Hi, I'd like a pocket-sized FPV quadcopter in the range: a 2-inch one for pilots who fly freestyle outdoors in dry weather and sell the footage. They crash often, and they hate motor buzz in the picture. Plan on 3,000 a year.

It has to carry the DJI O4 Pro set, because that's what they ask for. The transmitter is 33.5 x 33.5 x 13 mm with M2 threads on a 20 mm square, and gives off 8 W. The camera is 20 mm wide with two M2 threads a side, 16 mm apart, and sees 155 degrees across the diagonal. Pilots must be able to set it from level to 30 degrees up, and no propeller may show in the picture. Control is on 2.4 GHz and video on 5.8 GHz, so keep metal away from those antennas. Propellers are the standard 2.2-inch three-blade T-mount type: 1.5 mm bore, two M2 holes 5 mm apart. Packs are 3-cell, 11.1 V, with an XT30 plug, up to 29 mm wide, 75 mm long and 75 g.

Limits: 140 g without the pack, and 170 mm wide, 145 mm long and 60 mm high, with propellers, antennas and battery plug counted but not the pack. With the heaviest pack, full throttle should lift at least 2.5 times the weight. A 650 mAh pack should last 0.13 hours, just under 8 minutes, at an average 55 W. A 1 m drop onto concrete with the pack on shouldn't end the day's flying. Changing a propeller or the camera angle should take one hex key, in a field.

**Design reasoning**

**What the brief comes down to**

I budget 118 g without the pack, so the heaviest take-off mass is 193 g, or 1.89 N. Each rotor then carries 0.47 N in hover, and 2.5 times the weight asks 1.18 N of each. A 1 m drop brings 0.193 × 9.81 × 1 = 1.9 J.

**1. Open propellers, not ducts**

Four ducts 58 mm across, 12 mm high and 1 mm thick would weigh about 10 g (π × 58 × 12 × 1 mm³ × 4 at 1.13 g/cm³). They would also stand broadside to the wind in fast flight. This is a freestyle craft, so the propellers stay open. The price is that it must not fly close to people.

**2. Rotors set wider than long**

The motors sit at x ±46.4 and y ±32.2 mm. Propeller discs are 56 mm across, so neighbours front to rear clear each other by 64.4 − 56 = 8.4 mm.

The alternative is a square. To clear the 24.4 mm wide body it needs about 84 mm between motors. The front discs then reach some 13 mm ahead of a level lens, about 71° off its axis. That is inside the 77.5° half angle of the picture's diagonal, so they could show. In the wide layout the blades stay about 85° off axis.

**3. Two masses joined by rubber**

Hover is about 23,000 rpm (41,000 × √(0.47 / 1.5)), which shakes the frame at 380 Hz. I considered soft-mounting the camera alone, but 17 g is too light to sit still. Four silicone dampers of roughly 9 N/mm each would put it at 235 Hz, and 60 % of the shake would pass.

So the frame carries motors, control board and their wiring, and everything else floats: canopy, camera, video unit and battery. That is about 135 g with a 75 g pack. Against a frame held still it sits at √(37,000 / 0.135) / 2π ≈ 83 Hz, and about 5 % of the frame's shake passes. The rubber stiffness is an estimate still to be tested.

The canopy's four posts reach past the frame to a battery plate 1.5 mm below it. If a damper tears, that plate catches the canopy. Tongues on the frame stop the posts sideways after about 0.8 mm.

**4. Frame and battery plate**

Both are 7075-T6 sheet, 2.0 and 1.5 mm thick. Carbon laminate would save an estimated 12 g and spring back after a crash, but our shop doesn't stock it; 7075 is the nearest sheet it holds in strength and stiffness.

Thrust is no problem. If the narrowest leg section (2.9 mm) took one motor's 1.5 N at the longest lever, the stress would be 1.5 × 32 / 1.77 ≈ 27 MPa, against a yield near 500. Crashes are the real load.

**5. A canopy that holds the electronics and lets radio through**

It is moulded in PA6 with a 1.3 mm wall. The video unit hangs under the roof, and its sides stand 4.5 mm out of the spine through windows, so that moving air can take the 8 W. The control board lies flat beneath it, and the body is 39 mm high.

The video antennas stand in sockets at the tail. The receiver's whip is clipped under the plastic tail roof, 11 mm or more above the metal frame at rest.

Four M2 screws pinch the camera between the cheeks. They run in arc slots of 8 mm radius, whose ends stop it at 0° and 35°.

**6. Direct-drive outrunners**

| Per motor | Needed | Available |
|---|---|---|
| Hover | 2.6 mN·m, 2.2 A | 4.8 mN·m continuous at 4 A |
| Full throttle | 1.18 N | 1.5 N estimated at 7 A, 8.3 mN·m |

Torque runs from the magnets through ring and bell to the propeller, so the shaft only guides and holds down. Two 1.5 × 4 × 2 mm ball bearings sit 4.8 mm apart between centres. Thrust passes through the clip and washer to the lower bearing, which it pushes onto its shoulder.

**7. Power and wiring**

- One board holds the flight processor, the receiver and four 20 A motor drivers. It is turned 45°, so each edge faces a motor.
- Four motors at 7 A and the video unit at 0.7 A draw 28.7 A. The board holds the pack to 30 A, the XT30's peak.
- Three 26 AWG wires follow each arm. Two 18 AWG wires leave at the tail, and one tie holds them down with the capacitor.
- The six-wire harness and the receiver lead have slack, so they can be plugged in with the canopy held over the frame.

**8. What touches the ground**

Soft TPU soles sit under both ends of the battery plate, and the front one rises in a ramp to guard the nose. The plate is 29 mm wide at the strap, like the widest pack, so the strap pulls straight up. The soles leave 90 mm between them for the pack, which hangs lower and touches first on a flat landing.

**Making, at 3,000 craft a year**

- Frame and battery plate: routed from sheet. Inside corners are rounded for the cutter.
- Canopy: injection moulded, with slides for the sides and the backs of the antenna sockets. The sockets are drilled afterwards.
- Chin bumper and tail foot: injection moulded.
- Dampers: compression moulded round a pin.
- Motor base and bell: turned from 6061 bar, milled and anodised.
- Flux ring: turned from steel tube.
- Shaft: headed from wire, hardened and ground.
- Pads: die-cut from EPDM sheet.
- Control board: eight layers of FR4, with parts soldered on both sides.
- Bought, besides the video set and small parts: wound stators, magnets, bearings, propellers, connectors, antennas, strap and 40 M2 screws.

**Assembly**

1. Press bearings into the bases and bond the stators on.
2. Press shaft and ring to each bell, bond in the magnets, have the bell balanced outside, drop it into its base, and fit washer and clip.
3. Screw the motors to the frame from below.
4. Solder the motor and battery leads, mount the board on its grommets, and tie down the capacitor.
5. Button the dampers into the frame.
6. Fit receiver antenna, video unit, video antennas and camera to the canopy.
7. Plug the two leads into the board and pull the dampers into the canopy's ears.
8. Screw on the battery plate with its pad, soles and strap.
9. Fit the propellers last.

For service, the battery plate comes off with four screws, and then the canopy unbuttons. Changing a motor means unsoldering three wires.

**Check against the brief**

- Mass, 140 g: met on estimate at 118 g, to be weighed, but without the shoe that the pack needs or stronger frame legs (see the 1 m drop). Even if the plates came out 12 g heavier, 10 g would be left for the shoe.
- Width 170, length 145, height 60 mm: met, at 149, 128 and 50 mm with the battery lead laid to the side. Pulled straight back, the plug takes the length to about 146 mm (60 ahead of the middle, 51 to the tail, 23 of wire and 12 of plug). That misses, so the lead must be made a few millimetres shorter.
- Thrust 2.5 times weight: 6.0 / 1.89 = 3.2 by calculation; to be tested. A shoe of 22 g would make the weight 0.215 × 9.81 = 2.11 N, and the ratio 6.0 / 2.11 = 2.8.
- 0.13 h: 0.65 Ah × 11.1 V / 55 W = 0.13 h, but only with the pack run empty, so there is no reserve; to be tested in flight. Landing with a fifth of the charge left, it is missed, at 0.105 h. Would the buyer take that, or name a larger pack instead? It needs at least 0.65 / 0.8 = 0.81 Ah, and more as its own weight raises the 55 W; whether 75 g allows that is to be checked.
- Camera level to 30° up: met, 0 to 35°.
- No propeller in the picture: met by geometry, at about 85° off axis against 77.5°. Whether the canopy's rim shows in the corners is to be tested.
- No motor buzz: to be tested. The bells need trimming for balance, and we have no balancing machine, so all 12,000 a year are balanced outside, at a cost still to be worked out.
- Antennas clear of metal: met for the two video antennas, which leave their sockets about 20 mm or more from video case, frame and capacitor. The receiver's whip is 11 mm over the frame, but its root is under 4 mm from the video unit's metal case and its outer half comes within 6 mm of the capacitor's can, so control range is to be tested.
- 8 W of heat: to be tested. With the propellers stopped there is little air, so how long the unit may run on the ground must be measured and put in the manual.
- 1 m drop: missed as it stands. A hard hit can bend the frame for good, and a flat drop lands on the pack, not on the soles. A crushed lithium pack can burn, so before release a tough shoe, which the model that follows still lacks, must go under it, held by the strap. Its shape is still to be worked out: with no pack on, there is only 1 mm between pad and ground, and a thicker shoe left in the strap would lift the craft off its soles. Drop tests must set its thickness, and its weight comes out of the 22 g still free. The frame needs stronger legs, whose weight comes out of the same 22 g, or carbon laminate bought in, proved by drops onto one motor.
- One hex key: met, 1.3 mm throughout.

I also accept that motors and board are unsealed, and that there is no fuse or switch. Unplugging the pack isolates the craft.

design.py (build123d, millimetres) builds the pieces and their assembly, and ends with product, the parts list, where each made piece names the folder of its shop programs. Its other words: bodies: what moves as one, the first standing still; joins: how the copies of a body hold; joints: a tree, each at 0 in the pose drawn; holds_by: the pair that keeps a setting, or hand, or load; flexible: thin and springy; stops: copies that meet at the end of a range; cables: drawn only; order: each copy with the way it comes from, and how far; show: about six seconds of the product at work; bends: pressed aside as the other moves; in_place: wound, tied or threaded where it sits; yearly: how many are made in a year; spec: the ratings, loads, sizes and flows of such a product; drives: what moves each axis; tools: tool points with their payload; balances: it walks, flies, swims or balances. Part 1 of 2:

FILE: design.py
"""A 2-inch FPV quadcopter whose canopy floats on four dampers. +x is the craft's left, +y its tail."""
from functools import cache
from math import acos, atan2, cos, degrees, hypot, radians, sin, sqrt, tan

from build123d import *


# Rotors: place, sense seen from above (1 anticlockwise) and direction of the first blade
MOTOR_X, MOTOR_Y = 46.4, 32.2
ROTORS = {"front left": (MOTOR_X, -MOTOR_Y, -1, 90), "rear right": (-MOTOR_X, MOTOR_Y, -1, 30),
          "front right": (-MOTOR_X, -MOTOR_Y, 1, 85), "rear left": (MOTOR_X, MOTOR_Y, 1, 147)}

# M2 button head screws
M2, M2_PITCH, M2_CLEAR, M2_PILOT = 2.0, 0.4, 2.2, 1.6
HEAD_D, HEAD_H, HEAD_KEY = 3.5, 1.3, 1.3

# Frame
FRAME_Z, FRAME_T = 5.0, 2.0
DECK = FRAME_Z + FRAME_T
MOTOR_PCD, CLIP_HOLE = 9.0, 4.0  # 12xx motor face: 4 x M2 on a 9 mm circle
PAD_D, PAD_LOBE_D, FRAME_BLEND, FRAME_CHAMFER = 10.0, 5.0, 1.3, 0.4
FRAME_EDGE = [(14.5, -44.2, 3), (20, -50.6, 2.5), (23.6, -47.2, 4), (45, -36.6), (45, -28), (23.8, -9.8, 2), (23.8, 9.8, 2), (45, 28), (45, 37.6), (12, 45.2, 3)]
FRONT_BAY = [(19.8, -15, 1.3), (15, -16, 2), (12, -19.4, 2), (20.3, -26.5, 4), (20.3, -31.2, 3.6), (15.3, -33.8, 1.4), (21.6, -43.2, 2.5), (39.6, -34.8, 1.5), (39.6, -29.8, 1.5)]
REAR_BAY = [(19.8, 15, 1.3), (15, 16, 2), (12, 19.4, 2), (20.3, 26.5, 4), (20.3, 32.2, 3.8), (12.6, 32.4, 1.6), (12.6, 35.6, 2), (16, 40, 2), (39.6, 35.9, 1.5), (39.6, 29.8, 1.5)]
FRAME_WINDOWS = [(0, 20, 22), (-26.5, 13, 11), (-39, 14, 8), (26, 12, 9)]  # y, width, length
WINDOW_R = 2.5
TIE_X, TIE_Y, TIE_W, TIE_T = 5.0, 39.3, 2.0, 0.6
SIDE_FLOAT, TONGUE_Y = 0.8, 50.5  # a tongue between each pair of posts stops the canopy sideways, 1 mm short of the board

# Dampers
DAMPER_X, DAMPER_Y = 16.3, 28.2
DAMPERS = [(sx * DAMPER_X, sy * DAMPER_Y) for sx in (1, -1) for sy in (-1, 1)]
DAMPER_NECK, DAMPER_HEAD, DAMPER_HEAD_H, DAMPER_BULB, DAMPER_BORE = 3.0, 5.0, 1.3, 6.2, 1.3
FLOAT = 1.0

# Canopy, in the product's coordinates
WALL, DRAFT = 1.3, 0.6
SPINE_X, TAIL_X, CHEEK_X, EDGE_R = 12.2, 10.5, 11.5, 1.3
NOSE_Y, TAPER_Y, TAIL_Y = -58.6, 17.0, 52.0
SKIRT_Z, EAR_Z, EAR_T, BLISTER_Z, POD_Z = 9.3, 11.0, 2.3, 13.0, 8.2
CROWN, RUMP = (-29.0, 39.3), (35.5, 31.3)
SIDE_VIEW = [(NOSE_Y - 0.3, 0), (NOSE_Y + 0.2, 24.2, 4), (-51, 37.8, 6), (-40, 39.0, 30), (*CROWN, 30), (*RUMP, 4), (TAIL_Y - 0.3, 21.6, 2.5), (TAIL_Y + 0.2, 0)]
ROOM_VIEW = [(-57.2, -1), (-56.9, 23.8), (-50.1, 36.4, 4), (-40, 37.6, 30), (-29, 37.9, 30), (35.0, 30, 3), (50.4, 20.0, 1.2), (50.8, -1)]
HEM = [(-37.6, SKIRT_Z), (-36, EAR_Z), (-21.5, EAR_Z), (-18, BLISTER_Z), (-8.4, BLISTER_Z, 2), (-5.2, POD_Z, 2.5),
       (5.2, POD_Z, 2.5), (8.4, BLISTER_Z, 2), (18, BLISTER_Z), (21.5, EAR_Z), (38.2, EAR_Z), (39.8, SKIRT_Z)]
CHEEK = [(-55, -1), (-55, 23.2, 3), (-49.1, 33.8, 4), (-39.6, 34.9, 1), (-36.6, 38.4), (-36, 42), (-34.6, 42), (-34.6, -1)]
CREASE = [(-34.1, -1), (-27.4, 42)]
CHEEK_WINDOW = [(-54.1, 16.2, 1), (-49.9, 16.2, 1.3), (-44, 33.5, 0.5), (-48.6, 32.8, 2), (-54.1, 22.8, 2)]
MOUTH_X, MOUTH_Y, MOUTH_R, CHIN_BAR_Y, CHIN_BAR_Z = 10.2, -40.6, 6.5, -53.4, 10.5
MOUTH_PARTING = [(CHIN_BAR_Y - 0.3, 5), (-52.2, 25.5), (-45.5, 36.8), (-36, 37.9)]  # the mould's halves shut at 4 degrees or more, up to the roof's inner edge
CHEEK_PLAY = 0.15  # beside the camera at its upper screws, which draw the cheeks in
BLISTER_X, BLISTER_Y, BLISTER_ROOT_Y, SILL_Z, BLISTER_TOP, BLISTER_R = 18.7, 17.7, 23.2, 18.8, 21.6, 0.9
POD_X, POD_Y, POD_TOP, POD_WALL = 23.4, 4.6, 17.6, 1.0
BLEND, SMALL_BLEND, RIM_R, LEDGE_RIM_R, HOOP_R, MOUTH_CORNER_R = 1.2, 0.8, 0.4, 0.6, 0.25, 1.8
SIDE_WINDOW_Y = 17.3
LEDGE_T, LEDGE_X, LEDGE_FRONT, LEDGE_REAR = 1.5, 7.5, -12.6, 12.4
EAR_R, EAR_EDGE_R, EAR_SLIT, SLIT_ANGLE = 4.0, 0.7, 1.0, 25
EAR_BORE = DAMPER_NECK + 0.2  # a moulded hole's clearance
POSTS = [(12.4, -48.3), (10.7, 48.9)]
POST_D, POST_Z, POST_TOP, POST_HOLE, POST_FLAT_X = 5.5, 3.5, 11.0, 6.6, 10.4
SOCKET_TOP, SOCKET_WAY, SOCKET_D, SOCKET_LENGTH, SOCKET_DEPTH = (13.8, 42.6, 32.6), (10, 10, 16.4), 7.4, 17.0, 5.0
SOCKET_BORE, COAX_HOLE, COAX_DEPTH, DRILL_POINT = 4.8, 4.2, 15.0, tan(radians(31))  # the bore squeezes the antenna's soft foot
TAIL_CHANNEL_X, TAIL_CHANNEL_DEPTH, HATCH_X, HATCH_Y = 5.4, 0.6, 4.6, (37.6, 44.6)
BROW_PANEL_X, BROW_PANEL_Y, BROW_PANEL_DEPTH = 6.3, (-30.2, -16.8), 0.6
BACK_PANEL, BACK_PANEL_DEPTH = [(1.2, 0.4), (4.6, 3.4), (4.8, 17), (8.3, 20.6), (8.1, 32.4), (1.2, 27.2)], 0.25
LEAD_NOTCH_X, LEAD_NOTCH_Z = 5.6, 11.5

# Camera and video unit (DJI O4 Pro: 20 mm camera with M2 holes 16 apart; M2 on a 20 mm square)
CAMERA_Y, CAMERA_Z, CAMERA_W, CAMERA_SCREWS, CAMERA_BACK, CAMERA_FRONT, LENS_D = -40.8, 22.4, 20.0, 16.0, 8.2, 15.6, 15.6
CAMERA_H, TILT, TILT_MAX = 23.3, 21, 35
LIGHT_CAMERA_PIVOT = (-43.1, 23.3)
VTX_W, VTX_H, VTX_TOP, VTX_SCREWS = 33.5, 13.0, 31.3, 20.0
ANTENNA_D, ANTENNA_BASE, WHIP_D, ANTENNA_LENGTH = 5.0, 10.0, 3.0, 21.8
ANTENNA_RIB, ANTENNA_RIB_DEPTHS = 0.15, (3.4, 1.6)  # soft ribs that the socket squeezes
VTX_COAX, VTX_CAMERA_SOCKET, VTX_POCKET = (7.5, 13.0), (8.0, -13.5), 1.25  # sockets in its underside, reached through the canopy's open bottom
CAMERA_SOCKET, CAMERA_PLUG = (7.0, 1.4, 1.0), (8.2, 2.8, 2.0)
UFL_BASE, UFL_D, UFL_H, UFL_MATED, UFL_TAIL, UFL_WIRE_Z = (2.6, 2.6, 0.35), 2.0, 1.25, 2.4, 3.4, 1.8  # U.FL coaxial socket and plug

# Receiver antenna: a quarter of the 123 mm wave, clipped under the roof of the plastic tail, 11 mm and more over the frame
AERIAL_LENGTH, AERIAL_D, AERIAL_ROOT, AERIAL_KNEE, AERIAL_DROP = 31.0, 2.0, (20.3, 29.9), (34.3, 28.2), 33
AERIAL_CLIPS, CLIP_RIB, CLIP_THROAT = (23.0, 31.0, 46.5), (4.4, 0.9), 1.6

# Battery plate and what it carries
PLATE_T, PLATE_EAR_D, PLATE_X = 1.5, 7.0, 9.0
PLATE_Z = POST_Z - PLATE_T
PLATE_WINDOWS = [(-22.5, 11, 16), (-38.5, 11, 9), (21, 11, 13), (37.5, 11, 14)]  # y, width, length
STRAP_W, STRAP_T, STRAP_X, STRAP_BED = 10.0, 0.8, 14.5, (11.2, 0.3)  # the waist is as wide as the widest pack, so the strap pulls it straight up
PLATE_WING = [(PLATE_X, -17, 3), (STRAP_X + 1.5, -9.6, 1.3), (STRAP_X + 1.5, -7.4, 1), (STRAP_X, -5.9, 1.3)]
PAD_T, BATTERY_PAD, CAPACITOR_PAD = 1.0, (17.0, 26.0, 2.0), (4.0, 10.0, 1.0)  # width, length, corner radius
BUMPER_R, CHIN_LIP, CHIN_R = 0.6, 1.6, 1.2
BUMPER_POCKET = 4.2  # the screw heads pass through and bear on the plate
PEG_X, PEG_D, PEG_BARB, PEG_NECK, PEG_TIP, PEG_SEAT_D = 4.5, 2.6, 0.4, 0.9, 1.0, 4.0

# 1203 motor, heights above the frame
BASE_T, BASE_D, BASE_LOBE_D, BASE_BLEND = 2.2, 7.6, 3.8, 1.3
TUBE_D, TUBE_TOP, TUBE_BORE, STATOR_SEAT_D = 5.6, 6.8, 3.3, 6.4
BEARING_D, BEARING_W, SHAFT_D, BALL_TRACK_D, BALL_D = 4.0, 2.0, 1.5, 2.7, 0.6  # 681X ball bearing
BEARING_SEAT = BEARING_D - 0.01  # a light press, as a tighter one would pinch the balls; shaft and clip keep both bearings on their shoulders
BEARING_CORNER, RELIEF_D, RELIEF_W = 0.05, 4.2, 0.5  # the relief clears the ring's corner
STATOR_D, STATOR_H, STATOR_Z, TEETH, COIL_RISE = 12.0, 3.0, 3.2, 9, 0.7
POLES, AIR_GAP, MAGNET_H, MAGNET_ARC, COMB_ARC, COMB_H = 12, 0.15, 3.2, 24, 5.5, 0.8  # a comb on the spigot spaces the magnets
BELL_D, RING_Z, RING_TOP, RIM_H, SPIGOT_H = 15.5, 3.0, 7.0, 0.6, 0.7
RING_BORE = 13.9  # the wall carries the magnets' flux at under 1.7 T
HUB_D, HUB_Z, HUB_TOP, COLLAR_D = 8.0, 7.4, 9.4, 2.0
SPOKE_W, SPOKE_PAIRS, SPOKE_SPREAD, VENT_D, VENT_R = 0.8, 4, 36, 13.2, 0.8
CLIP_D, CLIP_T, CLIP_GROOVE, CLIP_GROOVE_W, SHAFT_TAIL = 3.2, 0.3, 1.2, 0.34, 1.3  # DIN 6799 size 1.2
SHIM_T, END_PLAY = 0.2, 0.15  # the stack scatters by 0.12 at worst; a loose motor takes a 0.3 or 0.4 shim
CLIP_SEAT, SHAFT_TAIL_D = -SHIM_T - CLIP_T - END_PLAY, 1.45
COLLAR_TOP, SHAFT_TOP, COLLAR_PRESS, SHAFT_PLAY = 9.3, 14.2, 0.02, 0.006
FLANGE_D, SHOULDER_D, SHOULDER_H = 2.7, 2.1, 0.15
SEAT_LEAD, TUBE_LEAD, RING_LEAD, SPIGOT_BORE, SPIGOT_PRESS, BELL_RECESS_D, GLUE = 0.15, 0.3, 0.2, 12.9, 0.03, 11.4, 0.02

# Propeller, T-mount: 1.5 bore and two M2 holes 5 apart
PROP_HUB_D, PROP_HUB_H, PROP_SCREWS, BLADES = 9.0, 5.0, 5.0, 3
# radius, leading edge (ahead, height), trailing edge (behind, height), thickness
BLADE = [(2.6, 2.4, 4.1, 2.6, 1.4, 1.3), (7, 4.1, 4.4, 4.2, 0.9, 1.05), (12, 5.0, 4.3, 4.5, 0.7, 0.9), (18, 4.7, 4.0, 4.1, 0.9, 0.75),
         (23, 3.7, 3.5, 3.4, 1.3, 0.6), (26.6, 2.4, 3.0, 2.9, 1.6, 0.5), (27.9, 0.9, 2.5, 2.6, 1.7, 0.4)]
AEROFOIL = [(0.03, 0.3), (0.35, 0.74), (0.68, 1.0), (0.96, 0.5)]  # share of the chord from the trailing edge, share of the thickness
BLADE_CAMBER = 0.04

# Control board, turned 45 degrees: M2 on a 25.5 mm square
BOARD_W, BOARD_T, BOARD_Z, BOARD_HOLES, BOARD_HOLE_D = 34.0, 1.2, 10.0, 25.5, 3.0
BOARD_TOP = BOARD_Z + BOARD_T
BOARD_CORNER_X, BOARD_TAB_X, BOARD_FRONT, BOARD_REAR = 20.5, 8.6, -30.5, 29.0
BOARD_SCREWS = [(BOARD_HOLES / sqrt(2) * cos(radians(a)), BOARD_HOLES / sqrt(2) * sin(radians(a))) for a in range(0, 360, 90)]
GROMMET_D, GROMMET_LIP = 4.4, 1.2
BOARD_TURN = 45
PHASE_PAD_R, PHASE_PITCH, PHASE_HOLE = 15.6, 4.0, 1.0
BATTERY_PAD_X, BATTERY_PAD_Y, BATTERY_HOLE = 5.9, 26.3, 2.0
CAP_D, CAP_LENGTH, CAP_PITCH, CAP_PAD_Y, CAP_HOLE, CAP_Y, CAP_Z = 8.0, 11.5, 3.5, 27.5, 0.8, 29.9, 11.9
HARNESS_Y, HARNESS_SOCKET, HARNESS_PLUG = -24.0, (8.0, 2.9, 4.25), (7.0, 1.8, 5.0)  # JST SH, six ways
VTX_SOCKET_Z, PLUG_GRIP = VTX_TOP - 9.4, 0.04
BUTTON_Y = -28.0  # reached from below, through the windows of frame and battery plate
COAX_SOCKET = (7.5, 7.5)  # U.FL, in the board's coordinates

# Leads
PHASE_WIRE, BATTERY_WIRE = 1.2, 2.3
HARNESS_BEND, HARNESS_LOOP_Y, HARNESS_Z = 2.4, 24.0, 16.5
HARNESS_PIN_1, HARNESS_PITCH = 2.5, 1.0  # from pin 1, at the craft's left: battery (red), ground, serial out, serial in, ground, S.BUS (yellow)
CAMERA_COIL, CAMERA_COIL_R, CAMERA_COIL_QUARTERS = (-22.5, 27.5), 4.4, 15
SLEEVE_R, SLEEVE_LENGTH, ARM_ANGLE = 9.0, 7.0, 40
XT30_AT, XT30_TURN, XT30_H, XT30_PITCH = (21.0, 62.0), 5, 5.2, 5.0  # the soft lead is laid to the left
LEAD_X = 3.55

VTX_COAX_AT = [Location((side * VTX_COAX[0], VTX_COAX[1], VTX_TOP - VTX_H + VTX_POCKET), (180, 0, 0)) for side in (1, -1)]
CAMERA_PLUG_AT = Location((*VTX_CAMERA_SOCKET, VTX_TOP - VTX_H + VTX_POCKET), (180, 0, 0))
BOARD_COAX_AT = Pos(0, hypot(*COAX_SOCKET), BOARD_TOP)

UP = (Align.CENTER, Align.CENTER, Align.MIN)
DOWN = (Align.CENTER, Align.CENTER, Align.MAX)


def outline(points, plane=Plane.XY):
    """A closed outline through points (u, v); a third number rounds that corner."""
    area = sum(a[0] * b[1] - b[0] * a[1] for a, b in zip(points, points[1:] + points[:1]))
    with BuildSketch(plane) as sketch:
        Polygon(*[p[:2] for p in points[::1 if area > 0 else -1]], align=None)
        for u, v, *radius in points:
            if radius:
                fillet(sketch.vertices().sort_by_distance((u, v, 0))[0], radius[0])
    return sketch.sketch


def flipped(points):
    return [(-p[0], *p[1:]) for p in points]


def both_sides(points):
    return points + flipped(points)[::-1]


def sharp_corners(sketch):
    """The vertices at which an outline kinks."""
    ways = lambda v: [e.tangent_at(t) for e in sketch.edges() for t in (0, 1) if (e.position_at(t) - Vector(v)).length < 1e-5]
    return [v for v in sketch.vertices() if len(w := ways(v)) == 2 and w[0].cross(w[1]).length > 0.02]


def thread(d, start, end, male=False, pitch=M2_PITCH):
    return {"male": male, "d": d, "pitch": pitch, "from": list(start), "to": list(end)}


# ---------------------------------------------------------------- plates and soft parts

@cache
def make_frame():
    motors = [(x, y) for x, y, *_ in ROTORS.values()]
    front, rear = POST_FLAT_X - SIDE_FLOAT, POSTS[1][0] - POST_D / 2 - SIDE_FLOAT
    edge = [(front, -TONGUE_Y), (front, FRAME_EDGE[0][1]), *FRAME_EDGE, (rear, FRAME_EDGE[-1][1]), (rear, TONGUE_Y)]
    with BuildPart() as frame:
        with BuildSketch() as plan:
            add(outline(both_sides(edge)))
            with Locations(*motors):
                Circle(PAD_D / 2)
                with PolarLocations(MOTOR_PCD / 2, 4):
                    Circle(PAD_LOBE_D / 2)
            fillet(sharp_corners(plan.sketch_local), FRAME_BLEND)
            for bay in (FRONT_BAY, REAR_BAY):
                add([outline(bay), outline(flipped(bay))], mode=Mode.SUBTRACT)
            for y, width, length in FRAME_WINDOWS:
                with Locations((0, y)):
                    RectangleRounded(width, length, WINDOW_R, mode=Mode.SUBTRACT)
        extrude(amount=FRAME_T)
        chamfer(frame.edges().group_by(Axis.Z)[-1], FRAME_CHAMFER)
        with Locations(*motors):
            Hole(CLIP_HOLE / 2)
            with PolarLocations(MOTOR_PCD / 2, 4):
                Hole(M2_CLEAR / 2)
        with Locations(*BOARD_SCREWS):
            Hole(M2_CLEAR / 2)
        with Locations(*DAMPERS, (TIE_X, TIE_Y), (-TIE_X, TIE_Y)):
            Hole(DAMPER_NECK / 2)
    return frame.part


def plate_end(x, y):
    """The battery plate's cross bar under one pair of posts."""
    with BuildSketch() as bar:
        with Locations((0, y)):
            SlotCenterToCenter(2 * x, PLATE_EAR_D)
    return bar.sketch


@cache
def make_battery_plate():
    with BuildPart() as plate:
        with BuildSketch() as plan:
            add(outline(both_sides([(PLATE_X, POSTS[0][1]), *PLATE_WING, *[(x, -y, r) for x, y, r in PLATE_WING[::-1]], (PLATE_X, POSTS[1][1])])))
            add([plate_end(x, y) for x, y in POSTS])
            fillet(sharp_corners(plan.sketch_local), FRAME_BLEND)
            for y, width, length in PLATE_WINDOWS:
                with Locations((0, y)):
                    RectangleRounded(width, length, WINDOW_R, mode=Mode.SUBTRACT)
        extrude(amount=PLATE_T)
        with Locations((0, 0, PLATE_T)):
            Box(3 * STRAP_X, *STRAP_BED, align=DOWN, mode=Mode.SUBTRACT)
        with Locations(*[(s * x, y) for x, y in POSTS for s in (1, -1)]):
            Hole(M2_CLEAR / 2)
        with Locations(*[(s * PEG_X, y, PLATE_T) for _, y in POSTS for s in (1, -1)]):
            CounterBoreHole(PEG_D / 2, PEG_SEAT_D / 2, PLATE_T - PEG_NECK)
    return plate.part


def bumper_sole(x, y):
    """A soft sole that two barbed pegs button under one end of the battery plate."""
    r, neck = PEG_D / 2, PLATE_Z + PEG_NECK
    with BuildPart() as peg:
        revolve(outline([(0, PLATE_Z), (r, PLATE_Z), (r, neck), (r + PEG_BARB, neck), (r + PEG_BARB, neck + 0.3), (r - 0.2, neck + PEG_TIP), (0, neck + PEG_TIP)], Plane.XZ), Axis.Z)
    with BuildPart() as sole:
        extrude(Pos(0, 0, PLATE_Z) * plate_end(x, y), amount=-PLATE_Z, taper=6)
        fillet(sole.edges().group_by(Axis.Z)[0], BUMPER_R)
        with Locations((x, y), (-x, y)):
            Hole(BUMPER_POCKET / 2)
        with Locations((PEG_X, y), (-PEG_X, y)):
            add(peg.part)
    return sole.part


@cache
def make_chin_bumper():
    x, y = POSTS[0]
    front, back = NOSE_Y + 0.3, y - PLATE_EAR_D / 2 - 0.1
    ramp = [(back + 1.2, 0), (back - 0.6, 0), (front, SKIRT_Z - CHIN_LIP), (front, SKIRT_Z - 0.1), (back - 0.2, SKIRT_Z - 0.1), (back, PLATE_Z), (back + 1.2, PLATE_Z)]
    with BuildPart() as chin:
        extrude(outline(ramp, Plane.YZ), amount=CHEEK_X - 0.3, both=True)
        fillet([e for e in chin.edges() if abs(e.center().X) > 1 and e.center().Y < back - 1 and e.center().Z < SKIRT_Z - 0.5], CHIN_R)
        with GridLocations(7, 0, 3, 1):  # cored pockets
            add(extrude(outline([(-2.8, back - 4.2), (2.8, back - 4.2), (2.8, back - 1.3), (-2.8, back - 1.3)], Plane.XY.offset(SKIRT_Z)), amount=-2.6, taper=5, mode=Mode.PRIVATE), mode=Mode.SUBTRACT)
        add(bumper_sole(x, y))
    return chin.part


@cache
def make_tail_foot():
    return bumper_sole(*POSTS[1])


@cache
def make_damper():
    neck, head, gap = DAMPER_NECK / 2, DAMPER_HEAD / 2, EAR_Z - DECK
    top = gap + EAR_T
    section = [(DAMPER_BORE / 2, -FRAME_T - DAMPER_HEAD_H), (head, -FRAME_T - DAMPER_HEAD_H, 0.8), (head, -FRAME_T), (neck, -FRAME_T), (neck, 0),
               (head - 0.2, 0), (DAMPER_BULB / 2 + 0.3, gap / 2, 2.4), (head - 0.2, gap), (neck, gap), (neck, top), (head, top),
               (head, top + DAMPER_HEAD_H, 0.8), (DAMPER_BORE / 2, top + DAMPER_HEAD_H)]
    with BuildPart() as damper:
        revolve(outline(section, Plane.XZ), Axis.Z)
    return damper.part


def rubber_pad(width, length, radius):
    with BuildPart() as pad:
        with BuildSketch():
            RectangleRounded(width, length, radius)
        extrude(amount=PAD_T)
    return pad.part


@cache
def make_battery_pad():
    return rubber_pad(*BATTERY_PAD)


@cache
def make_capacitor_pad():
    return rubber_pad(*CAPACITOR_PAD)


# ---------------------------------------------------------------- canopy

def roof_plane(y):
    """The roof's outer face behind the crown, with its origin at y."""
    slope = (RUMP[1] - CROWN[1]) / (RUMP[0] - CROWN[0])
    return Plane((0, y, CROWN[1] + slope * (y - CROWN[0])), x_dir=(1, 0, 0), z_dir=(0, -slope, 1))


def socket_plane(side):
    """The mouth of an antenna socket."""
    return Plane((side * SOCKET_TOP[0], *SOCKET_TOP[1:]), z_dir=(side * SOCKET_WAY[0], *SOCKET_WAY[1:]))


def blister(wall):
    """The bulge round the video unit, both sides, drawn in by wall."""
    skew = wall * tan(radians(22.5))
    run = (BLISTER_ROOT_Y - BLISTER_Y) / (BLISTER_X - SPINE_X)
    fall = (BLISTER_TOP - SILL_Z) / (BLISTER_X - SPINE_X)
    root = BLISTER_Y - skew + run * (BLISTER_X - wall - 9)
    with BuildPart() as bulge:
        extrude(outline(both_sides([(9, -root), (BLISTER_X - wall, skew - BLISTER_Y, 1.8 - wall), (BLISTER_X - wall, BLISTER_Y - skew, 1.8 - wall), (9, root)])), amount=25, taper=DRAFT)
        extrude(outline(both_sides([(20, -1), (20, SILL_Z - wall - fall * (20 - BLISTER_X)), (8, SILL_Z - wall + fall * (BLISTER_X - 8))]), Plane.XZ), amount=40, both=True, mode=Mode.INTERSECT)
        if not wall:
            fillet(bulge.edges().filter_by_position(Axis.Z, SILL_Z - 0.5, BLISTER_TOP + 1).filter_by(lambda e: abs(e.center().X) > SPINE_X), BLISTER_R)
    return bulge.part


def pod(wall):
    """The pod over the board's corner, both sides, drawn in by wall."""
    skew = wall * tan(radians(22.5))
    reach = POD_Y - skew + POD_X - wall - 16
    with BuildPart() as bulge:
        extrude(outline(both_sides([(16, -reach), (POD_X - wall, skew - POD_Y, 2 - wall), (POD_X - wall, POD_Y - skew, 2 - wall), (16, reach)])), amount=20, taper=DRAFT)
        extrude(outline(both_sides([(25, -1), (25, POD_TOP - wall - 0.3), (15, POD_TOP - wall + 0.9)]), Plane.XZ), amount=40, both=True, mode=Mode.INTERSECT)
        if not wall:
            fillet(bulge.edges().filter_by_position(Axis.Z, POD_TOP - 1, POD_TOP + 1).filter_by(lambda e: abs(e.center().X) > 16.5), BLISTER_R)
    return bulge.part


def aerial_clip(y):
    """A rib under the roof, whose throat the receiver antenna's sleeve is pushed through."""
    (y0, z0), (y1, z1) = aerial_line()[:2] if y < AERIAL_KNEE[0] else aerial_line()[1:]
    z = z0 + (z1 - z0) * (y - y0) / (y1 - y0)
    with BuildPart() as clip:
        with BuildSketch(Plane((0, y, z - AERIAL_D))):
            Rectangle(*CLIP_RIB)
        extrude(amount=3 * AERIAL_D, taper=-DRAFT)
        with Locations(Plane((0, y, z), x_dir=(1, 0, 0), z_dir=(0, y1 - y0, z1 - z0))):
            Cylinder(AERIAL_D / 2, 6, mode=Mode.SUBTRACT)
        extrude(outline(both_sides([(CLIP_THROAT / 2 + 0.4, z - AERIAL_D - 0.1), (CLIP_THROAT / 2, z - 1.2), (CLIP_THROAT / 2, z)]), Plane.XZ.offset(-y)), amount=1, both=True, mode=Mode.SUBTRACT)
    return clip.part


@cache
def canopy_room():
    """The hollow of the canopy, open below."""
    bay = CAMERA_W / 2 + CHEEK_PLAY + (CAMERA_Z + CAMERA_SCREWS / 2 + 1) * tan(radians(DRAFT))
    waist, tail = SPINE_X - WALL + 0.2, TAIL_X - WALL + 0.1
    plan = [(bay - 0.5, NOSE_Y - 2), (bay, -50), (bay, -31), (waist, -26), (waist, TAPER_Y), (tail, TAIL_Y + 2)]
    ledge = [(LEDGE_X - 2, LEDGE_FRONT - 1.8), (13, LEDGE_FRONT - 8.4), (13, LEDGE_REAR + 6.2), (LEDGE_X - 2, LEDGE_REAR + 0.2)]
    with BuildPart() as room:
        extrude(outline(both_sides(plan), Plane.XY.offset(-1)), amount=42, taper=DRAFT)
        extrude(outline(ROOM_VIEW, Plane.YZ), amount=15, both=True, mode=Mode.INTERSECT)
        for side in (ledge, flipped(ledge)):
            extrude(outline(side, Plane.XY.offset(VTX_TOP)), amount=9, taper=-8, mode=Mode.SUBTRACT)
        add([blister(WALL), pod(POD_WALL)])
        with BuildSketch(Plane.XY.offset(BLISTER_Z + 2)):
            RectangleRounded(VTX_W + 0.7, VTX_W + 0.7, 0.8)
        extrude(amount=SILL_Z - BLISTER_Z - 1, taper=DRAFT)
        x, y = POSTS[1]
        with Locations((x, y, -2), (-x, y, -2)):
            Cone(POST_D / 2 + 0.1, POST_D / 2 + 0.45, 32, align=UP, mode=Mode.SUBTRACT)
        add([aerial_clip(y) for y in AERIAL_CLIPS], mode=Mode.SUBTRACT)
    return room.part


@cache
def canopy_underside():
    """All that lies below the canopy's lower edge."""
    with BuildPart() as below:
        extrude(outline([(-80, -20), (-80, SKIRT_Z), *HEM, (80, SKIRT_Z), (80, -20)], Plane.YZ), amount=50, both=True)
        extrude(outline(both_sides([(LEAD_NOTCH_X + 0.4, 8), (LEAD_NOTCH_X, LEAD_NOTCH_Z, 1.5)]), Plane.XZ.offset(-TAIL_Y + 3)), amount=-31)
    return below.part


@cache
def canopy_mouth():
    """The opening round the lens, from the chin bar up through the roof."""
    with BuildPart() as mouth:
        extrude(outline(both_sides([(MOUTH_X, NOSE_Y - 4), (MOUTH_X, MOUTH_Y - 0.3, MOUTH_R)]), Plane.XY.offset(CHIN_BAR_Z)), amount=34, taper=-DRAFT)
        fillet(mouth.edges().group_by(Axis.Z)[0].filter_by(lambda e: e.center().Y > NOSE_Y), MOUTH_CORNER_R)
        extrude(outline([*MOUTH_PARTING, (MOUTH_PARTING[-1][0], MOUTH_PARTING[0][1])], Plane.YZ), amount=15, both=True, mode=Mode.SUBTRACT)
    return mouth.part


def tilt_slots():
    """Two arc slots about the camera's middle: their ends are the stops at 0 and TILT_MAX."""
    with BuildSketch(Plane.YZ) as slots:
        for start in (90, 270):
            SlotArc(Edge.make_circle(CAMERA_SCREWS / 2, Plane((CAMERA_Y, CAMERA_Z, 0)), start - TILT_MAX, start), M2_CLEAR)
    return slots.sketch


def post_shoulders(x, y):
    """The sloping buttresses that carry a pair of posts."""
    r = POST_D / 2 + 0.1
    plan = [(x - 2.2, y - r - 1.8), (x + r, y - r + 0.3, r - 0.4), (x + r, y + r - 0.1, r - 0.2), (x - 2.2, y + r + 0.05)]
    with BuildPart() as shoulders:
        extrude(outline(both_sides(plan)), amount=16)
        extrude(outline(both_sides([(x + 4, -1), (x + 4, POST_TOP - 1.2), (x - 3, POST_TOP + 3.6)]), Plane.XZ), amount=60, both=True, mode=Mode.INTERSECT)
        fillet(shoulders.edges().filter_by_position(Axis.Z, POST_TOP - 1.2, POST_TOP + 3.3).filter_by(lambda e: abs(e.center().X) > x - 2.1), BLISTER_R)
    return shoulders.part


def damper_ears(end):
    """The pair of ears at the front (-1) or the rear (1)."""
    tip, corner = DAMPER_X + EAR_R, DAMPER_Y - EAR_R * tan(radians(22.5))
    plan = [(10, DAMPER_Y + EAR_R + 1.2), (tip, DAMPER_Y + EAR_R, EAR_R - 0.1), (tip, corner, EAR_R - 0.1), (10, corner - tip + 10)]
    with BuildPart() as ears:
        extrude(outline(both_sides([(x, end * y, *r) for x, y, *r in plan])), amount=EAR_Z + EAR_T)
        fillet(ears.edges().group_by(Axis.Z)[-1].filter_by(lambda e: abs(e.center().X) > 10), EAR_EDGE_R)
    return ears.part


def antenna_boss(side):
    with BuildPart() as socket:
        Cone(SOCKET_D / 2 + 0.2, SOCKET_D / 2, SOCKET_LENGTH, align=DOWN)
        fillet(socket.edges().group_by(Axis.Z)[-1], RIM_R)
    return Location(socket_plane(side)) * socket.part


@cache
def canopy_skin():
    """The canopy's outside as one solid."""
    plan = [(SPINE_X, NOSE_Y - 2), (SPINE_X, TAPER_Y, 60), (TAIL_X, TAIL_Y + 1)]
    with BuildPart() as spine:
        extrude(outline(SIDE_VIEW, Plane.YZ), amount=15, both=True)
        extrude(outline(both_sides(plan)), amount=42, mode=Mode.INTERSECT)
        fillet(spine.edges().filter_by(lambda e: min(abs((e @ t).X) for t in (0, 0.5, 1)) > 9 and e.center().Z > 1 and not (abs((e % 0.5).Z) > 0.99 and abs(e.center().Y) < 40)), EDGE_R)
        # sunk cheeks behind the lens hoop, and the facet that runs back to the crease
        with BuildPart(mode=Mode.PRIVATE) as cheek:
            extrude(outline(CHEEK, Plane.YZ.offset(CHEEK_X)), amount=1, taper=-30)
            loft([outline([(CHEEK_X, CHEEK[-1][0]), (SPINE_X + 0.1, y), (14, y), (14, CHEEK[-1][0])], Plane.XY.offset(z)) for y, z in CREASE], ruled=True)
        add([cheek.part, mirror(cheek.part, Plane.YZ, mode=Mode.PRIVATE)], mode=Mode.SUBTRACT)
        fillet(spine.edges(Select.NEW).filter_by(lambda e: e.center().Z > 0.1 and e.center().Y < CHEEK[-3][0]), HOOP_R)
        # ledges for the video unit's screws
        ledge = [(LEDGE_X, LEDGE_FRONT, 1.6), (14, LEDGE_FRONT - 5.4), (14, LEDGE_REAR + 4.8), (LEDGE_X, LEDGE_REAR, 1.6)]
        for side in (ledge, flipped(ledge)):
            with BuildPart(mode=Mode.SUBTRACT) as scoop:
                extrude(outline(side, Plane.XY.offset(VTX_TOP + LEDGE_T)), amount=7, taper=-16)
                fillet(scoop.edges().group_by(Axis.Z)[0].filter_by(lambda e: abs(e.center().X) < 13), SMALL_BLEND)
            fillet(spine.edges(Select.NEW), LEDGE_RIM_R)
        # sunk panels on the roof, and the channel down the tail
        front, rear = (roof_plane(y).origin for y in BROW_PANEL_Y)
        extrude(outline([(front.Y - 1, front.Z + 0.5), (front.Y, front.Z - BROW_PANEL_DEPTH - 0.2), (rear.Y, rear.Z - 0.1), (rear.Y + 0.4, rear.Z + 1)], Plane.YZ), amount=BROW_PANEL_X, both=True, mode=Mode.SUBTRACT)
        for panel in (BACK_PANEL, flipped(BACK_PANEL)):
            extrude(outline(panel, roof_plane(0).offset(-BACK_PANEL_DEPTH)), amount=1, taper=-20, mode=Mode.SUBTRACT)
        slope = Plane((0, *RUMP), x_dir=(1, 0, 0), z_dir=(0, RUMP[1] - SIDE_VIEW[-2][1], SIDE_VIEW[-2][0] - RUMP[0]))
        extrude(outline(both_sides([(TAIL_CHANNEL_X, 1.5), (TAIL_CHANNEL_X, 22)]), slope.offset(-TAIL_CHANNEL_DEPTH)), amount=1, taper=-45, mode=Mode.SUBTRACT)
    lumps = [(blister(0), BLEND), (pod(0), BLEND), *[(damper_ears(end), SMALL_BLEND) for end in (1, -1)], *[(post_shoulders(*post), SMALL_BLEND) for post in POSTS],
             *[(antenna_boss(side), BLEND) for side in (1, -1)]]
    with BuildPart() as skin:
        add(spine.part)
        for lump, radius in lumps:
            add(lump)
            fillet(skin.edges(Select.NEW).filter_by(lambda e: e.center().Z > 0.1), radius)
    return skin.part


@cache
def canopy_pins():
    """The upright holes and slits."""
    with BuildPart() as pins:
        with Locations(*[(s * x, y, POST_Z) for x, y in POSTS for s in (1, -1)]):
            Cylinder(M2_PILOT / 2, POST_HOLE, align=UP)
        with Locations((0, 0, VTX_TOP)), GridLocations(VTX_SCREWS, VTX_SCREWS, 2, 2):
            Cylinder(M2_CLEAR / 2, LEDGE_T, align=UP)
        for x, y in DAMPERS:
            with Locations(Location((x, y, EAR_Z), degrees(atan2(sin(radians(SLIT_ANGLE)) * y / DAMPER_Y, cos(radians(SLIT_ANGLE)) * x / DAMPER_X)))):
                Cylinder(EAR_BORE / 2, EAR_T, align=UP)
                Box(EAR_R + 1, EAR_SLIT, EAR_T, align=(Align.MIN, Align.CENTER, Align.MIN))
    return pins.part


@cache
def canopy_moulding():
    with BuildPart() as canopy:
        add(canopy_skin())
        add(canopy_mouth(), mode=Mode.SUBTRACT)
        fillet(canopy.edges(Select.NEW), RIM_R)
        add([canopy_room(), canopy_underside()], mode=Mode.SUBTRACT)
        with BuildPart(mode=Mode.PRIVATE) as posts:
            with Locations(*[(s * x, y, POST_Z) for x, y in POSTS for s in (1, -1)]):
                Cone(POST_D / 2 - 0.1, POST_D / 2, SKIRT_Z - POST_Z, align=UP)
            add(canopy_room(), mode=Mode.SUBTRACT)
        add(posts.part)
        bar_top = CHIN_BAR_Z + MOUTH_CORNER_R - 0.3
        extrude(outline([(NOSE_Y + 1, SKIRT_Z), (CHIN_BAR_Y - 0.1, SKIRT_Z), (CHIN_BAR_Y - 0.2, bar_top), (NOSE_Y + 1, bar_top)], Plane.YZ), amount=MOUTH_X + 0.5, both=True)
        add([canopy_mouth(), canopy_pins()], mode=Mode.SUBTRACT)
        # openings in the sides
        extrude(outline(CHEEK_WINDOW, Plane.YZ), amount=14, both=True, mode=Mode.SUBTRACT)
        extrude(tilt_slots(), amount=14, both=True, mode=Mode.SUBTRACT)
        with BuildSketch(Plane.YZ):
            with Locations(LIGHT_CAMERA_PIVOT):
                Circle(M2 / 2)
        extrude(amount=14, both=True, mode=Mode.SUBTRACT)
        for side in (1, -1):
            window = both_sides([(SIDE_WINDOW_Y, SILL_Z - 0.1, 0.8), (SIDE_WINDOW_Y, VTX_TOP, 0.8)])
            extrude(outline(window, Plane.YZ.offset(side * 9)), amount=side * 12, mode=Mode.SUBTRACT)
        extrude(outline(both_sides([(HATCH_X, HATCH_Y[0], 1.2), (HATCH_X - 0.4, HATCH_Y[1], 1.2)]), Plane.XY.offset(22)), amount=12, taper=-2, mode=Mode.SUBTRACT)
    return canopy.part


@cache
def make_canopy():
    """The antenna sockets are drilled after moulding."""
    bore = [(0, 1), (SOCKET_BORE / 2, 1), (SOCKET_BORE / 2, -SOCKET_DEPTH), (COAX_HOLE / 2, -SOCKET_DEPTH - (SOCKET_BORE - COAX_HOLE) / 2 * DRILL_POINT),
            (COAX_HOLE / 2, -COAX_DEPTH), (0, -COAX_DEPTH)]
    with BuildPart() as drill:
        revolve(outline(bore, Plane.XZ), Axis.Z)
    with BuildPart() as canopy:
        add(canopy_moulding())
        with Locations(socket_plane(1), socket_plane(-1)):
            add(drill.part, mode=Mode.SUBTRACT)
    return canopy.part


# ---------------------------------------------------------------- motor

@cache
def make_motor_base():
    seat, lead = BEARING_SEAT / 2, SEAT_LEAD
    lower_seat = [(TUBE_BORE / 2, BEARING_W), (RELIEF_D / 2, BEARING_W), (RELIEF_D / 2, BEARING_W - RELIEF_W), (seat, BEARING_W - RELIEF_W), (seat, lead), (seat + lead, 0)]
    section = [(STATOR_SEAT_D / 2, 0), (STATOR_SEAT_D / 2, STATOR_Z), (TUBE_D / 2, STATOR_Z), (TUBE_D / 2, TUBE_TOP - TUBE_LEAD), (TUBE_D / 2 - TUBE_LEAD, TUBE_TOP),
               *[(r, TUBE_TOP - z) for r, z in lower_seat[::-1]], *lower_seat]
    with BuildPart() as base:
        with BuildSketch() as foot:
            Circle(BASE_D / 2)
            with PolarLocations(MOTOR_PCD / 2, 4):
                Circle(BASE_LOBE_D / 2)
            fillet(sharp_corners(foot.sketch_local), BASE_BLEND)
            Circle(TUBE_D / 2, mode=Mode.SUBTRACT)
        extrude(amount=BASE_T)
        revolve(outline(section, Plane.XZ), Axis.Z)
        with PolarLocations(MOTOR_PCD / 2, 4):
            Hole(M2 / 2)
    return base.part


def bell_vents():
    """Eight openings between four pairs of spokes."""
    inner, outer = HUB_D / 2 + 0.05, VENT_D / 2
    with BuildSketch() as vents:
        Circle(outer)
        Circle(inner, mode=Mode.SUBTRACT)
        for turn in (-SPOKE_SPREAD / 2, SPOKE_SPREAD / 2):
            with PolarLocations(outer / 2, SPOKE_PAIRS, start_angle=45 + turn):
                Rectangle(outer + 1, SPOKE_W, mode=Mode.SUBTRACT)
        fillet(sharp_corners(vents.sketch_local), VENT_R)
    return vents.sketch


@cache
def make_bell():
    """The flux ring is pressed onto its spigot, which ends in a comb with one pocket for each magnet."""
    rim, spigot, crown, comb = BELL_D / 2, (RING_BORE + SPIGOT_PRESS) / 2, RING_TOP + RIM_H, RING_TOP - SPIGOT_H - COMB_H
    section = [(COLLAR_D / 2, HUB_Z + SEAT_LEAD), (COLLAR_D / 2 + SEAT_LEAD, HUB_Z), (BELL_RECESS_D / 2, HUB_Z), (SPIGOT_BORE / 2, RING_TOP), (SPIGOT_BORE / 2, comb),
               (spigot - SEAT_LEAD, comb), (spigot, comb + SEAT_LEAD), (spigot, RING_TOP), (rim, RING_TOP), (rim, crown - 0.2), (rim - 0.4, crown), (HUB_D / 2, HUB_TOP), (COLLAR_D / 2, HUB_TOP)]
    flank = tan(radians(360 / POLES - COMB_ARC) / 2)
    with BuildPart() as bell:
        revolve(outline(section, Plane.XZ), Axis.Z)
        extrude(bell_vents(), amount=HUB_TOP, mode=Mode.SUBTRACT)
        with BuildSketch(Plane.XY.offset(comb)):
            with PolarLocations(0, POLES):
                add(outline([(r, side * r * flank) for r, side in ((STATOR_D / 2, -1), (rim, -1), (rim, 1), (STATOR_D / 2, 1))]))
        extrude(amount=COMB_H, mode=Mode.SUBTRACT)
        with PolarLocations(PROP_SCREWS / 2, 4):
            Cylinder(M2 / 2, HUB_TOP, align=UP, mode=Mode.SUBTRACT)
    return bell.part


@cache
def make_flux_ring():
    with BuildPart() as ring:
        with BuildSketch(Plane.XY.offset(RING_Z)):
            Circle(BELL_D / 2)
            Circle(RING_BORE / 2, mode=Mode.SUBTRACT)
        extrude(amount=RING_TOP - RING_Z)
        chamfer(ring.faces().sort_by(Axis.Z)[-1].inner_wires()[0].edges(), RING_LEAD)
    return ring.part


@cache
def make_shaft():
    """The collar is pressed into the bell up to the flange, whose shoulder bears on the upper inner ring alone."""
    r, collar, groove, tail = (SHAFT_D - SHAFT_PLAY) / 2, (COLLAR_D + COLLAR_PRESS) / 2, CLIP_GROOVE / 2, SHAFT_TAIL_D / 2
    groove_top, flange = CLIP_SEAT + CLIP_GROOVE_W, TUBE_TOP + SHOULDER_H
    section = [(0, -SHAFT_TAIL), (tail - 0.15, -SHAFT_TAIL), (tail, 0.15 - SHAFT_TAIL), (tail, CLIP_SEAT), (groove, CLIP_SEAT), (groove, groove_top), (tail, groove_top), (r, 0), (r, TUBE_TOP),
               (SHOULDER_D / 2, TUBE_TOP), (FLANGE_D / 2, flange), (FLANGE_D / 2, HUB_Z), (collar, HUB_Z), (collar, COLLAR_TOP - 0.15), (collar - 0.1, COLLAR_TOP),
               (r, COLLAR_TOP), (r, SHAFT_TOP - 0.15), (r - 0.15, SHAFT_TOP), (0, SHAFT_TOP)]
    with BuildPart() as shaft:
        revolve(outline(section, Plane.XZ), Axis.Z)
    return shaft.part


def tube(outside, inside, height, z=0.0):
    with BuildPart() as ring:
        with BuildSketch(Plane.XY.offset(z)):
            Circle(outside / 2)
            Circle(inside / 2, mode=Mode.SUBTRACT)
        extrude(amount=height)
    return ring.part


@cache
def make_bearing_outer():
    with BuildPart() as ring:
        add(tube(BEARING_D, 2.5, BEARING_W))
        chamfer(ring.edges().filter_by(GeomType.CIRCLE).group_by(SortBy.RADIUS)[-1], BEARING_CORNER)
        with Locations((0, 0, BEARING_W / 2)):
            Torus(BALL_TRACK_D / 2, BALL_D / 2 + 0.02, mode=Mode.SUBTRACT)
    return ring.part


@cache
def make_bearing_inner():
    """With its track of balls."""
    with BuildPart() as ring:
        add(tube(2.4, SHAFT_D, BEARING_W))
        with Locations((0, 0, BEARING_W / 2)):
            Torus(BALL_TRACK_D / 2, BALL_D / 2)
    return ring.part


@cache
def make_shim():
    return tube(2.3, SHAFT_D + 0.05, SHIM_T, CLIP_SEAT + CLIP_T)


@cache
def make_clip():
    with BuildPart() as clip:
        add(tube(CLIP_D, CLIP_GROOVE, CLIP_T, CLIP_SEAT))
        extrude(outline([(0, -0.5), (0.5, -0.5), (2, -1.1), (2, 1.1), (0.5, 0.5), (0, 0.5)]), amount=-1, mode=Mode.SUBTRACT)
    return clip.part


@cache
def make_magnet():
    with BuildPart() as magnet:
        with BuildSketch(Plane.XZ.rotated((0, 0, -MAGNET_ARC / 2))):
            with Locations((STATOR_D / 2 + AIR_GAP, RING_TOP - SPIGOT_H)):
                Rectangle((RING_BORE - STATOR_D) / 2 - AIR_GAP - GLUE, MAGNET_H, align=(Align.MIN, Align.MAX))
        revolve(axis=Axis.Z, revolution_arc=MAGNET_ARC)
    return magnet.part


@cache
def make_stator():
    """Laminated core with nine teeth."""
    with BuildPart() as core:
        with BuildSketch(Plane.XY.offset(STATOR_Z)):
            Circle(STATOR_D / 2)
            Circle(STATOR_D / 2 - 0.45, mode=Mode.SUBTRACT)
            with PolarLocations(STATOR_D / 2, TEETH, start_angle=180 / TEETH):
                Rectangle(2, 0.9, mode=Mode.SUBTRACT)
            with PolarLocations(4.4, TEETH):
                Rectangle(2.6, 1.1)
            Circle(3.45)
            Circle(TUBE_D / 2 + GLUE, mode=Mode.SUBTRACT)
        extrude(amount=STATOR_H)
        chamfer(core.edges().filter_by(GeomType.CIRCLE).group_by(SortBy.RADIUS)[0], 0.15)
    return core.part


@cache
def make_winding():
    """Nine coils and the ring of wire that links them."""
    middle = STATOR_Z + STATOR_H / 2
    with BuildPart() as winding:
        for k in range(TEETH):
            tooth = Plane(Rot(Z=360 * k / TEETH) * Plane.YZ.location)
            with BuildSketch(tooth.offset(3.5)):
                with Locations((0, middle)):
                    RectangleRounded(2.4, STATOR_H + 2 * COIL_RISE, 1)
            extrude(amount=1.9)
        add(tube(7.6, 6.7, 0.4, STATOR_Z - 0.5))
        add(make_stator(), mode=Mode.SUBTRACT)
    return winding.part


# ---------------------------------------------------------------- propellers

def blade_line(row, sense, share, lift=0.0):
    """A point of a blade's camber line, share of the way from trailing to leading edge."""
    r, ahead, high, behind, low, _ = row
    arch = 4 * BLADE_CAMBER * (ahead + behind) * share * (1 - share)
    return Vector(r, sense * (share * (ahead + behind) - behind), low + share * (high - low) + arch + lift)


def blade_section(row, sense):
    """A cambered aerofoil: a round nose, thickest at a third of the chord, and a thin trailing edge."""
    with BuildLine() as aerofoil:
        upper, lower = (Spline([blade_line(row, sense, share, way * row[5] * thick / 2) for share, thick in AEROFOIL]) for way in (1, -1))
        ThreePointArc(upper @ 1, blade_line(row, sense, 1), lower @ 1)
        ThreePointArc(upper @ 0, blade_line(row, sense, 0), lower @ 0)
    return Face(aerofoil.wire())

def propeller_hub():
    r = PROP_HUB_D / 2
    with BuildPart() as hub:
        revolve(outline([(0, 0), (HUB_D / 2 - 0.1, 0), (r + 0.04, 0.7), (r, PROP_HUB_H, 0.3), (0, PROP_HUB_H)], Plane.XZ), Axis.Z)
    return hub.part


def propeller(sense):
    with BuildPart() as blade:
        loft([blade_section(row, sense) for row in BLADE])
    with BuildPart() as prop:
        add(propeller_hub())
        with PolarLocations(0, BLADES):
            add(blade.part)
        Hole(SHAFT_D / 2)
        with GridLocations(0, PROP_SCREWS, 1, 2):
            Hole(M2_CLEAR / 2)
    return prop.part


@cache
def make_propeller_ccw():
    return propeller(1)


@cache
def make_propeller_cw():
    return propeller(-1)


# ---------------------------------------------------------------- bought units

@cache
def make_screw(length):
    with BuildPart() as screw:
        with BuildSketch(Plane.XZ):
            with BuildLine():
                shank = Polyline((0.95, HEAD_H), (0, HEAD_H), (0, -length), (M2 / 2 - 0.25, -length), (M2 / 2, 0.25 - length), (M2 / 2, 0), (HEAD_D / 2, 0), (HEAD_D / 2, 0.25))
                RadiusArc(shank @ 0, shank @ 1, 2)
            make_face()
        revolve(axis=Axis.Z)
        with BuildSketch(Plane.XY.offset(HEAD_H)):
            RegularPolygon(HEAD_KEY / 2, 6, major_radius=False)
        extrude(amount=-0.9, mode=Mode.SUBTRACT)
    return screw.part


@cache
def make_nut():
    with BuildPart() as nut:
        with BuildSketch():
            RegularPolygon(2, 6, major_radius=False)
            Circle(M2 / 2, mode=Mode.SUBTRACT)
        extrude(amount=1.6)
    return nut.part


@cache
def make_camera():
    """Origin midway between its four side screws; it looks along -y."""
    with BuildPart() as camera:
        with BuildSketch(Plane.XZ.offset(-CAMERA_BACK)):
            RectangleRounded(CAMERA_W, CAMERA_W - 0.4, 0.6)
        extrude(amount=CAMERA_BACK + 2.2)
        chamfer(camera.faces().sort_by(Axis.Y)[-1].edges(), 0.5)
        with BuildSketch(Plane.XZ.offset(2.2)):
            Circle(CAMERA_H / 2)
            Rectangle(CAMERA_W, CAMERA_H, mode=Mode.INTERSECT)
        extrude(amount=CAMERA_FRONT - 0.6)
        chamfer(camera.faces().sort_by(Axis.Y)[0].edges().filter_by(GeomType.CIRCLE), 0.8)
        # the hood is dished round the lens, and keeps a lip above and below it
        dish = [(0, 0.4 - CAMERA_FRONT), (LENS_D / 2 + 1.7, 0.4 - CAMERA_FRONT, 0.8), (LENS_D / 2 + 2.6, -CAMERA_FRONT - 1.7), (0, -CAMERA_FRONT - 1.7)]
        revolve(outline(dish), Axis.Y, mode=Mode.SUBTRACT)
        for side in (1, -1):
            cutback = [(3.5, -CAMERA_FRONT - 1.7), (6.5, -CAMERA_FRONT, 3), (9, 0.5 - CAMERA_FRONT, 1.5), (10.5, 2.2 - CAMERA_FRONT), (10.5, -CAMERA_FRONT - 1.7)]
            extrude(outline([(side * x, *rest) for x, *rest in cutback]), amount=15, both=True, mode=Mode.SUBTRACT)
        with Locations(Plane.XZ.offset(CAMERA_FRONT - 2)):
            Cylinder(LENS_D / 2 + 0.5, 4, align=UP, mode=Mode.SUBTRACT)
            add(tube(LENS_D + 0.5, LENS_D - 0.5, 1.9))
        for side in (1, -1):
            with Locations(Plane.YZ.offset(side * CAMERA_W / 2)), GridLocations(0, CAMERA_SCREWS, 1, 2):
                Cylinder(M2 / 2, 7, mode=Mode.SUBTRACT)
        with Locations((0, -4, CAMERA_H / 2)):
            add(tube(2.6, 2.1, 1, -0.5), mode=Mode.SUBTRACT)
            for turn in (45, -45):
                Box(1.3, 0.3, 0.9, rotation=(0, 0, turn), mode=Mode.SUBTRACT)
    return camera.part


@cache
def make_lens():
    with BuildPart() as lens:
        with BuildSketch():
            with BuildLine():
                rim = Polyline((0, -CAMERA_FRONT - 0.9), (0, 2 - CAMERA_FRONT), (LENS_D / 2 - 0.25, 2 - CAMERA_FRONT), (LENS_D / 2 - 0.25, 0.4 - CAMERA_FRONT))
                TangentArc(rim @ 0, rim @ 1, tangent=(1, 0))
            make_face()
        revolve(axis=Axis.Y)
    return lens.part


@cache
def make_video_unit():
    """Origin in the middle of its top face. USB-C on the right, card slot and pairing button on the left."""
    half, shoulder = VTX_W / 2, -3.6
    with BuildPart() as unit:
        with BuildSketch():
            RectangleRounded(VTX_W, VTX_W, 3.6)
        extrude(amount=-VTX_H)
        chamfer(unit.faces().sort_by(Axis.Z)[0].edges(), 0.6)
        for side in (1, -1):
            extrude(outline([(side * 13.8, 0.01), (side * (half + 0.01), -2), (side * 18, 0.01)], Plane.XZ), amount=half, both=True, mode=Mode.SUBTRACT)
        with GridLocations(2 * half, 2 * half, 2, 2):  # corner bosses of the 25.5 mm pattern
            Box(13.4, 13.4, -shoulder, align=DOWN, mode=Mode.SUBTRACT)
        with GridLocations(BOARD_HOLES, BOARD_HOLES, 2, 2):
            Cylinder(2.3, -shoulder, align=DOWN)
            Cylinder(0.8, 3, align=DOWN, mode=Mode.SUBTRACT)
        with GridLocations(VTX_SCREWS, VTX_SCREWS, 2, 2):
            Cylinder(1.9, -shoulder, align=DOWN)
            Cylinder(M2 / 2, 3.4, align=DOWN, mode=Mode.SUBTRACT)
        with Locations((half, 0, 0)), GridLocations(0, 2.4, 1, 8):  # cooling fins
            Box(9, 1.6, 2.8, align=DOWN, mode=Mode.SUBTRACT)
        with Locations((-half, 0, 0)), GridLocations(0, 16.4, 1, 2):
            Box(9, 1.7, 4.2, align=DOWN, mode=Mode.SUBTRACT)
        with BuildSketch(Plane.YZ.offset(-half)):
            with Locations((0, -8)), GridLocations(1.76, 0, 15, 1):
                SlotOverall(4.6, 1, rotation=90)
            with Locations((0, -3.6)):
                SlotOverall(8.6, 2.8)
        extrude(amount=2.5, mode=Mode.SUBTRACT)
        with Locations((1.5 - half, 0, -3.6)):
            Box(2, 6.6, 0.7)
        with BuildSketch(Plane.YZ.offset(-half)):  # the seam round the USB socket's shell
            with Locations((0, -3.6)):
                SlotOverall(9.8, 3.9)
                SlotOverall(9.2, 3.3, mode=Mode.SUBTRACT)
        extrude(amount=0.6, mode=Mode.SUBTRACT)
        with BuildSketch(Plane.YZ.offset(half)):
            with Locations(*[(1.76 * (k - 7), -8) for k in (*range(9), 13, 14)]):
                SlotOverall(4.6, 1, rotation=90)
            with Locations((0, -3.9)):
                SlotOverall(12.4, 1.1)
            with Locations((3.7, -8.9)):
                Circle(0.55)
            with Locations((7.2, -8.6)):
                RectangleRounded(2.4, 1.6, 0.4)
        extrude(amount=-2, mode=Mode.SUBTRACT)
        with Locations((0, half, VTX_SOCKET_Z - VTX_TOP)), Locations(Rot(X=90)):  # harness socket
            Box(HARNESS_PLUG[0] - PLUG_GRIP, HARNESS_PLUG[1], 6, mode=Mode.SUBTRACT)
        with Locations(*[Pos(0, 0, -VTX_TOP) * at for at in VTX_COAX_AT]):
            with Locations((0, -2)):
                Box(UFL_BASE[0] + 2, 9, 2, align=UP, mode=Mode.SUBTRACT)
            add(make_antenna_socket())
        with Locations(Pos(0, 0, -VTX_TOP) * CAMERA_PLUG_AT):
            with Locations((0, 2)):
                Box(CAMERA_PLUG[0] + 1, 9, 2, align=UP, mode=Mode.SUBTRACT)
            Box(*CAMERA_SOCKET, align=UP)
    return unit.part


@cache
def make_antenna_socket():
    with BuildPart() as socket:
        Box(*UFL_BASE, align=UP)
        Cylinder(UFL_D / 2, UFL_H, align=UP)
        chamfer(socket.edges().group_by(Axis.Z)[-1], 0.15)
    return socket.part


@cache
def make_antenna_plug():
    """Origin under its socket; the lead leaves toward -y."""
    with BuildPart() as plug:
        add(tube(UFL_BASE[0], UFL_D - PLUG_GRIP, UFL_H - UFL_BASE[2], UFL_BASE[2]))
        with BuildSketch(Plane.XY.offset(UFL_H)):
            Circle(UFL_BASE[0] / 2)
            Rectangle(1.6, UFL_TAIL, align=(Align.CENTER, Align.MAX))
        extrude(amount=UFL_MATED - UFL_H)
    return plug.part


@cache
def make_camera_plug():
    with BuildPart() as plug:
        Box(*CAMERA_PLUG, align=UP)
        chamfer(plug.edges().group_by(Axis.Z)[-1], 0.3)
        Box(CAMERA_SOCKET[0] - PLUG_GRIP, *CAMERA_SOCKET[1:], align=UP, mode=Mode.SUBTRACT)
    return plug.part


@cache
def make_antenna():
    """Origin at the socket's mouth."""
    r, whip = ANTENNA_D / 2, WHIP_D / 2
    ribs = [p for depth in ANTENNA_RIB_DEPTHS for p in ((r, -depth - 0.8), (r + ANTENNA_RIB, -depth), (r, -depth))]
    section = [(0, -SOCKET_DEPTH - 0.4), (r - 0.7, -SOCKET_DEPTH - 0.4), (r, 0.3 - SOCKET_DEPTH), *ribs, (r, 0), (r - 0.1, ANTENNA_BASE - 1.6, 2), (whip, ANTENNA_BASE + 0.4, 2),
               (whip, ANTENNA_LENGTH), (0.8, ANTENNA_LENGTH), (0.8, ANTENNA_LENGTH - 1.5), (0, ANTENNA_LENGTH - 1.5)]
    with BuildPart() as antenna:
        revolve(outline(section, Plane.XZ), Axis.Z)
    return antenna.part


@cache
def make_sleeve():
    """Heat-shrink round a motor's three wires, along +x."""
    with BuildPart() as sleeve:
        with BuildSketch(Plane.YZ):
            SlotCenterToCenter(2 * PHASE_WIRE + 0.3, PHASE_WIRE + 0.8)
            SlotCenterToCenter(2 * PHASE_WIRE + 0.1, PHASE_WIRE + 0.1, mode=Mode.SUBTRACT)
        extrude(amount=SLEEVE_LENGTH)
    return sleeve.part


@cache
def make_xt30():
    """The plug's mouth faces +x; it lies on z = 0."""
    shell = [(-5.1, 0), (3.6, 0), (5.1, 1.5), (5.1, XT30_H - 1.5), (3.6, XT30_H), (-5.1, XT30_H)]
    with BuildPart() as plug:
        extrude(outline([(*p, 0.5) for p in shell], Plane.YZ), amount=12)
        extrude(outline([(y * 0.87, (z - XT30_H / 2) * 0.76 + XT30_H / 2) for y, z in shell], Plane.YZ.offset(12)), amount=-6.5, mode=Mode.SUBTRACT)
        with Locations(Plane.YZ.offset(5.5)), Locations((0, XT30_H / 2)), GridLocations(XT30_PITCH, 0, 2, 1):
            Cylinder(1, 5.5, align=UP)
        with BuildSketch(Plane.YZ.offset(1.2)):  # a waist between the shell and the collar at its back
            add(outline(shell))
            add(offset(outline(shell), -0.35, mode=Mode.PRIVATE), mode=Mode.SUBTRACT)
        extrude(amount=1.4, mode=Mode.SUBTRACT)
    return plug.part


@cache
def make_plug_sleeve():
    with BuildPart() as sleeve:
        revolve(outline([(0, BATTERY_WIRE / 2), (0, 1.8), (-3.5, 1.8), (-5, 1.45), (-7, 1.45), (-7, BATTERY_WIRE / 2)]), Axis.X)
    return sleeve.part


def band(inside, thickness, width):
    """A closed band along y round the outline inside."""
    with BuildPart() as loop:
        with BuildSketch(Plane.XZ):
            add(inside)
            offset(amount=thickness)
            add(inside, mode=Mode.SUBTRACT)
        extrude(amount=width / 2, both=True)
    return loop.part


@cache
def make_strap():
    return band(outline(both_sides([(BATTERY_PAD[0] / 2, PLATE_Z - PAD_T), (STRAP_X, PLATE_Z), (STRAP_X, POST_Z - STRAP_BED[1])])), STRAP_T, STRAP_W)


@cache
def make_tie():
    """It draws the capacitor onto its pad, and the battery wires in under it."""
    x, z, r = TIE_X - TIE_T / 2, DECK + BATTERY_WIRE / 2, CAP_D / 2
    leave = atan2(z - CAP_Z, x) + acos(r / hypot(x, z - CAP_Z))
    side = [(x, FRAME_Z), (x, z), (r * cos(leave), CAP_Z + r * sin(leave))]
    with BuildSketch() as inside:
        with BuildLine():
            legs = Polyline(*flipped(side)[::-1], *side)
            ThreePointArc(legs @ 1, (0, CAP_Z + r), legs @ 0)
        make_face()
    with BuildPart() as tie:
        add(band(inside.sketch, TIE_T, TIE_W))
        with Locations((x + 0.8, 0, CAP_Z)):
            Box(2.2, TIE_W + 1, 2.4)
    return tie.part
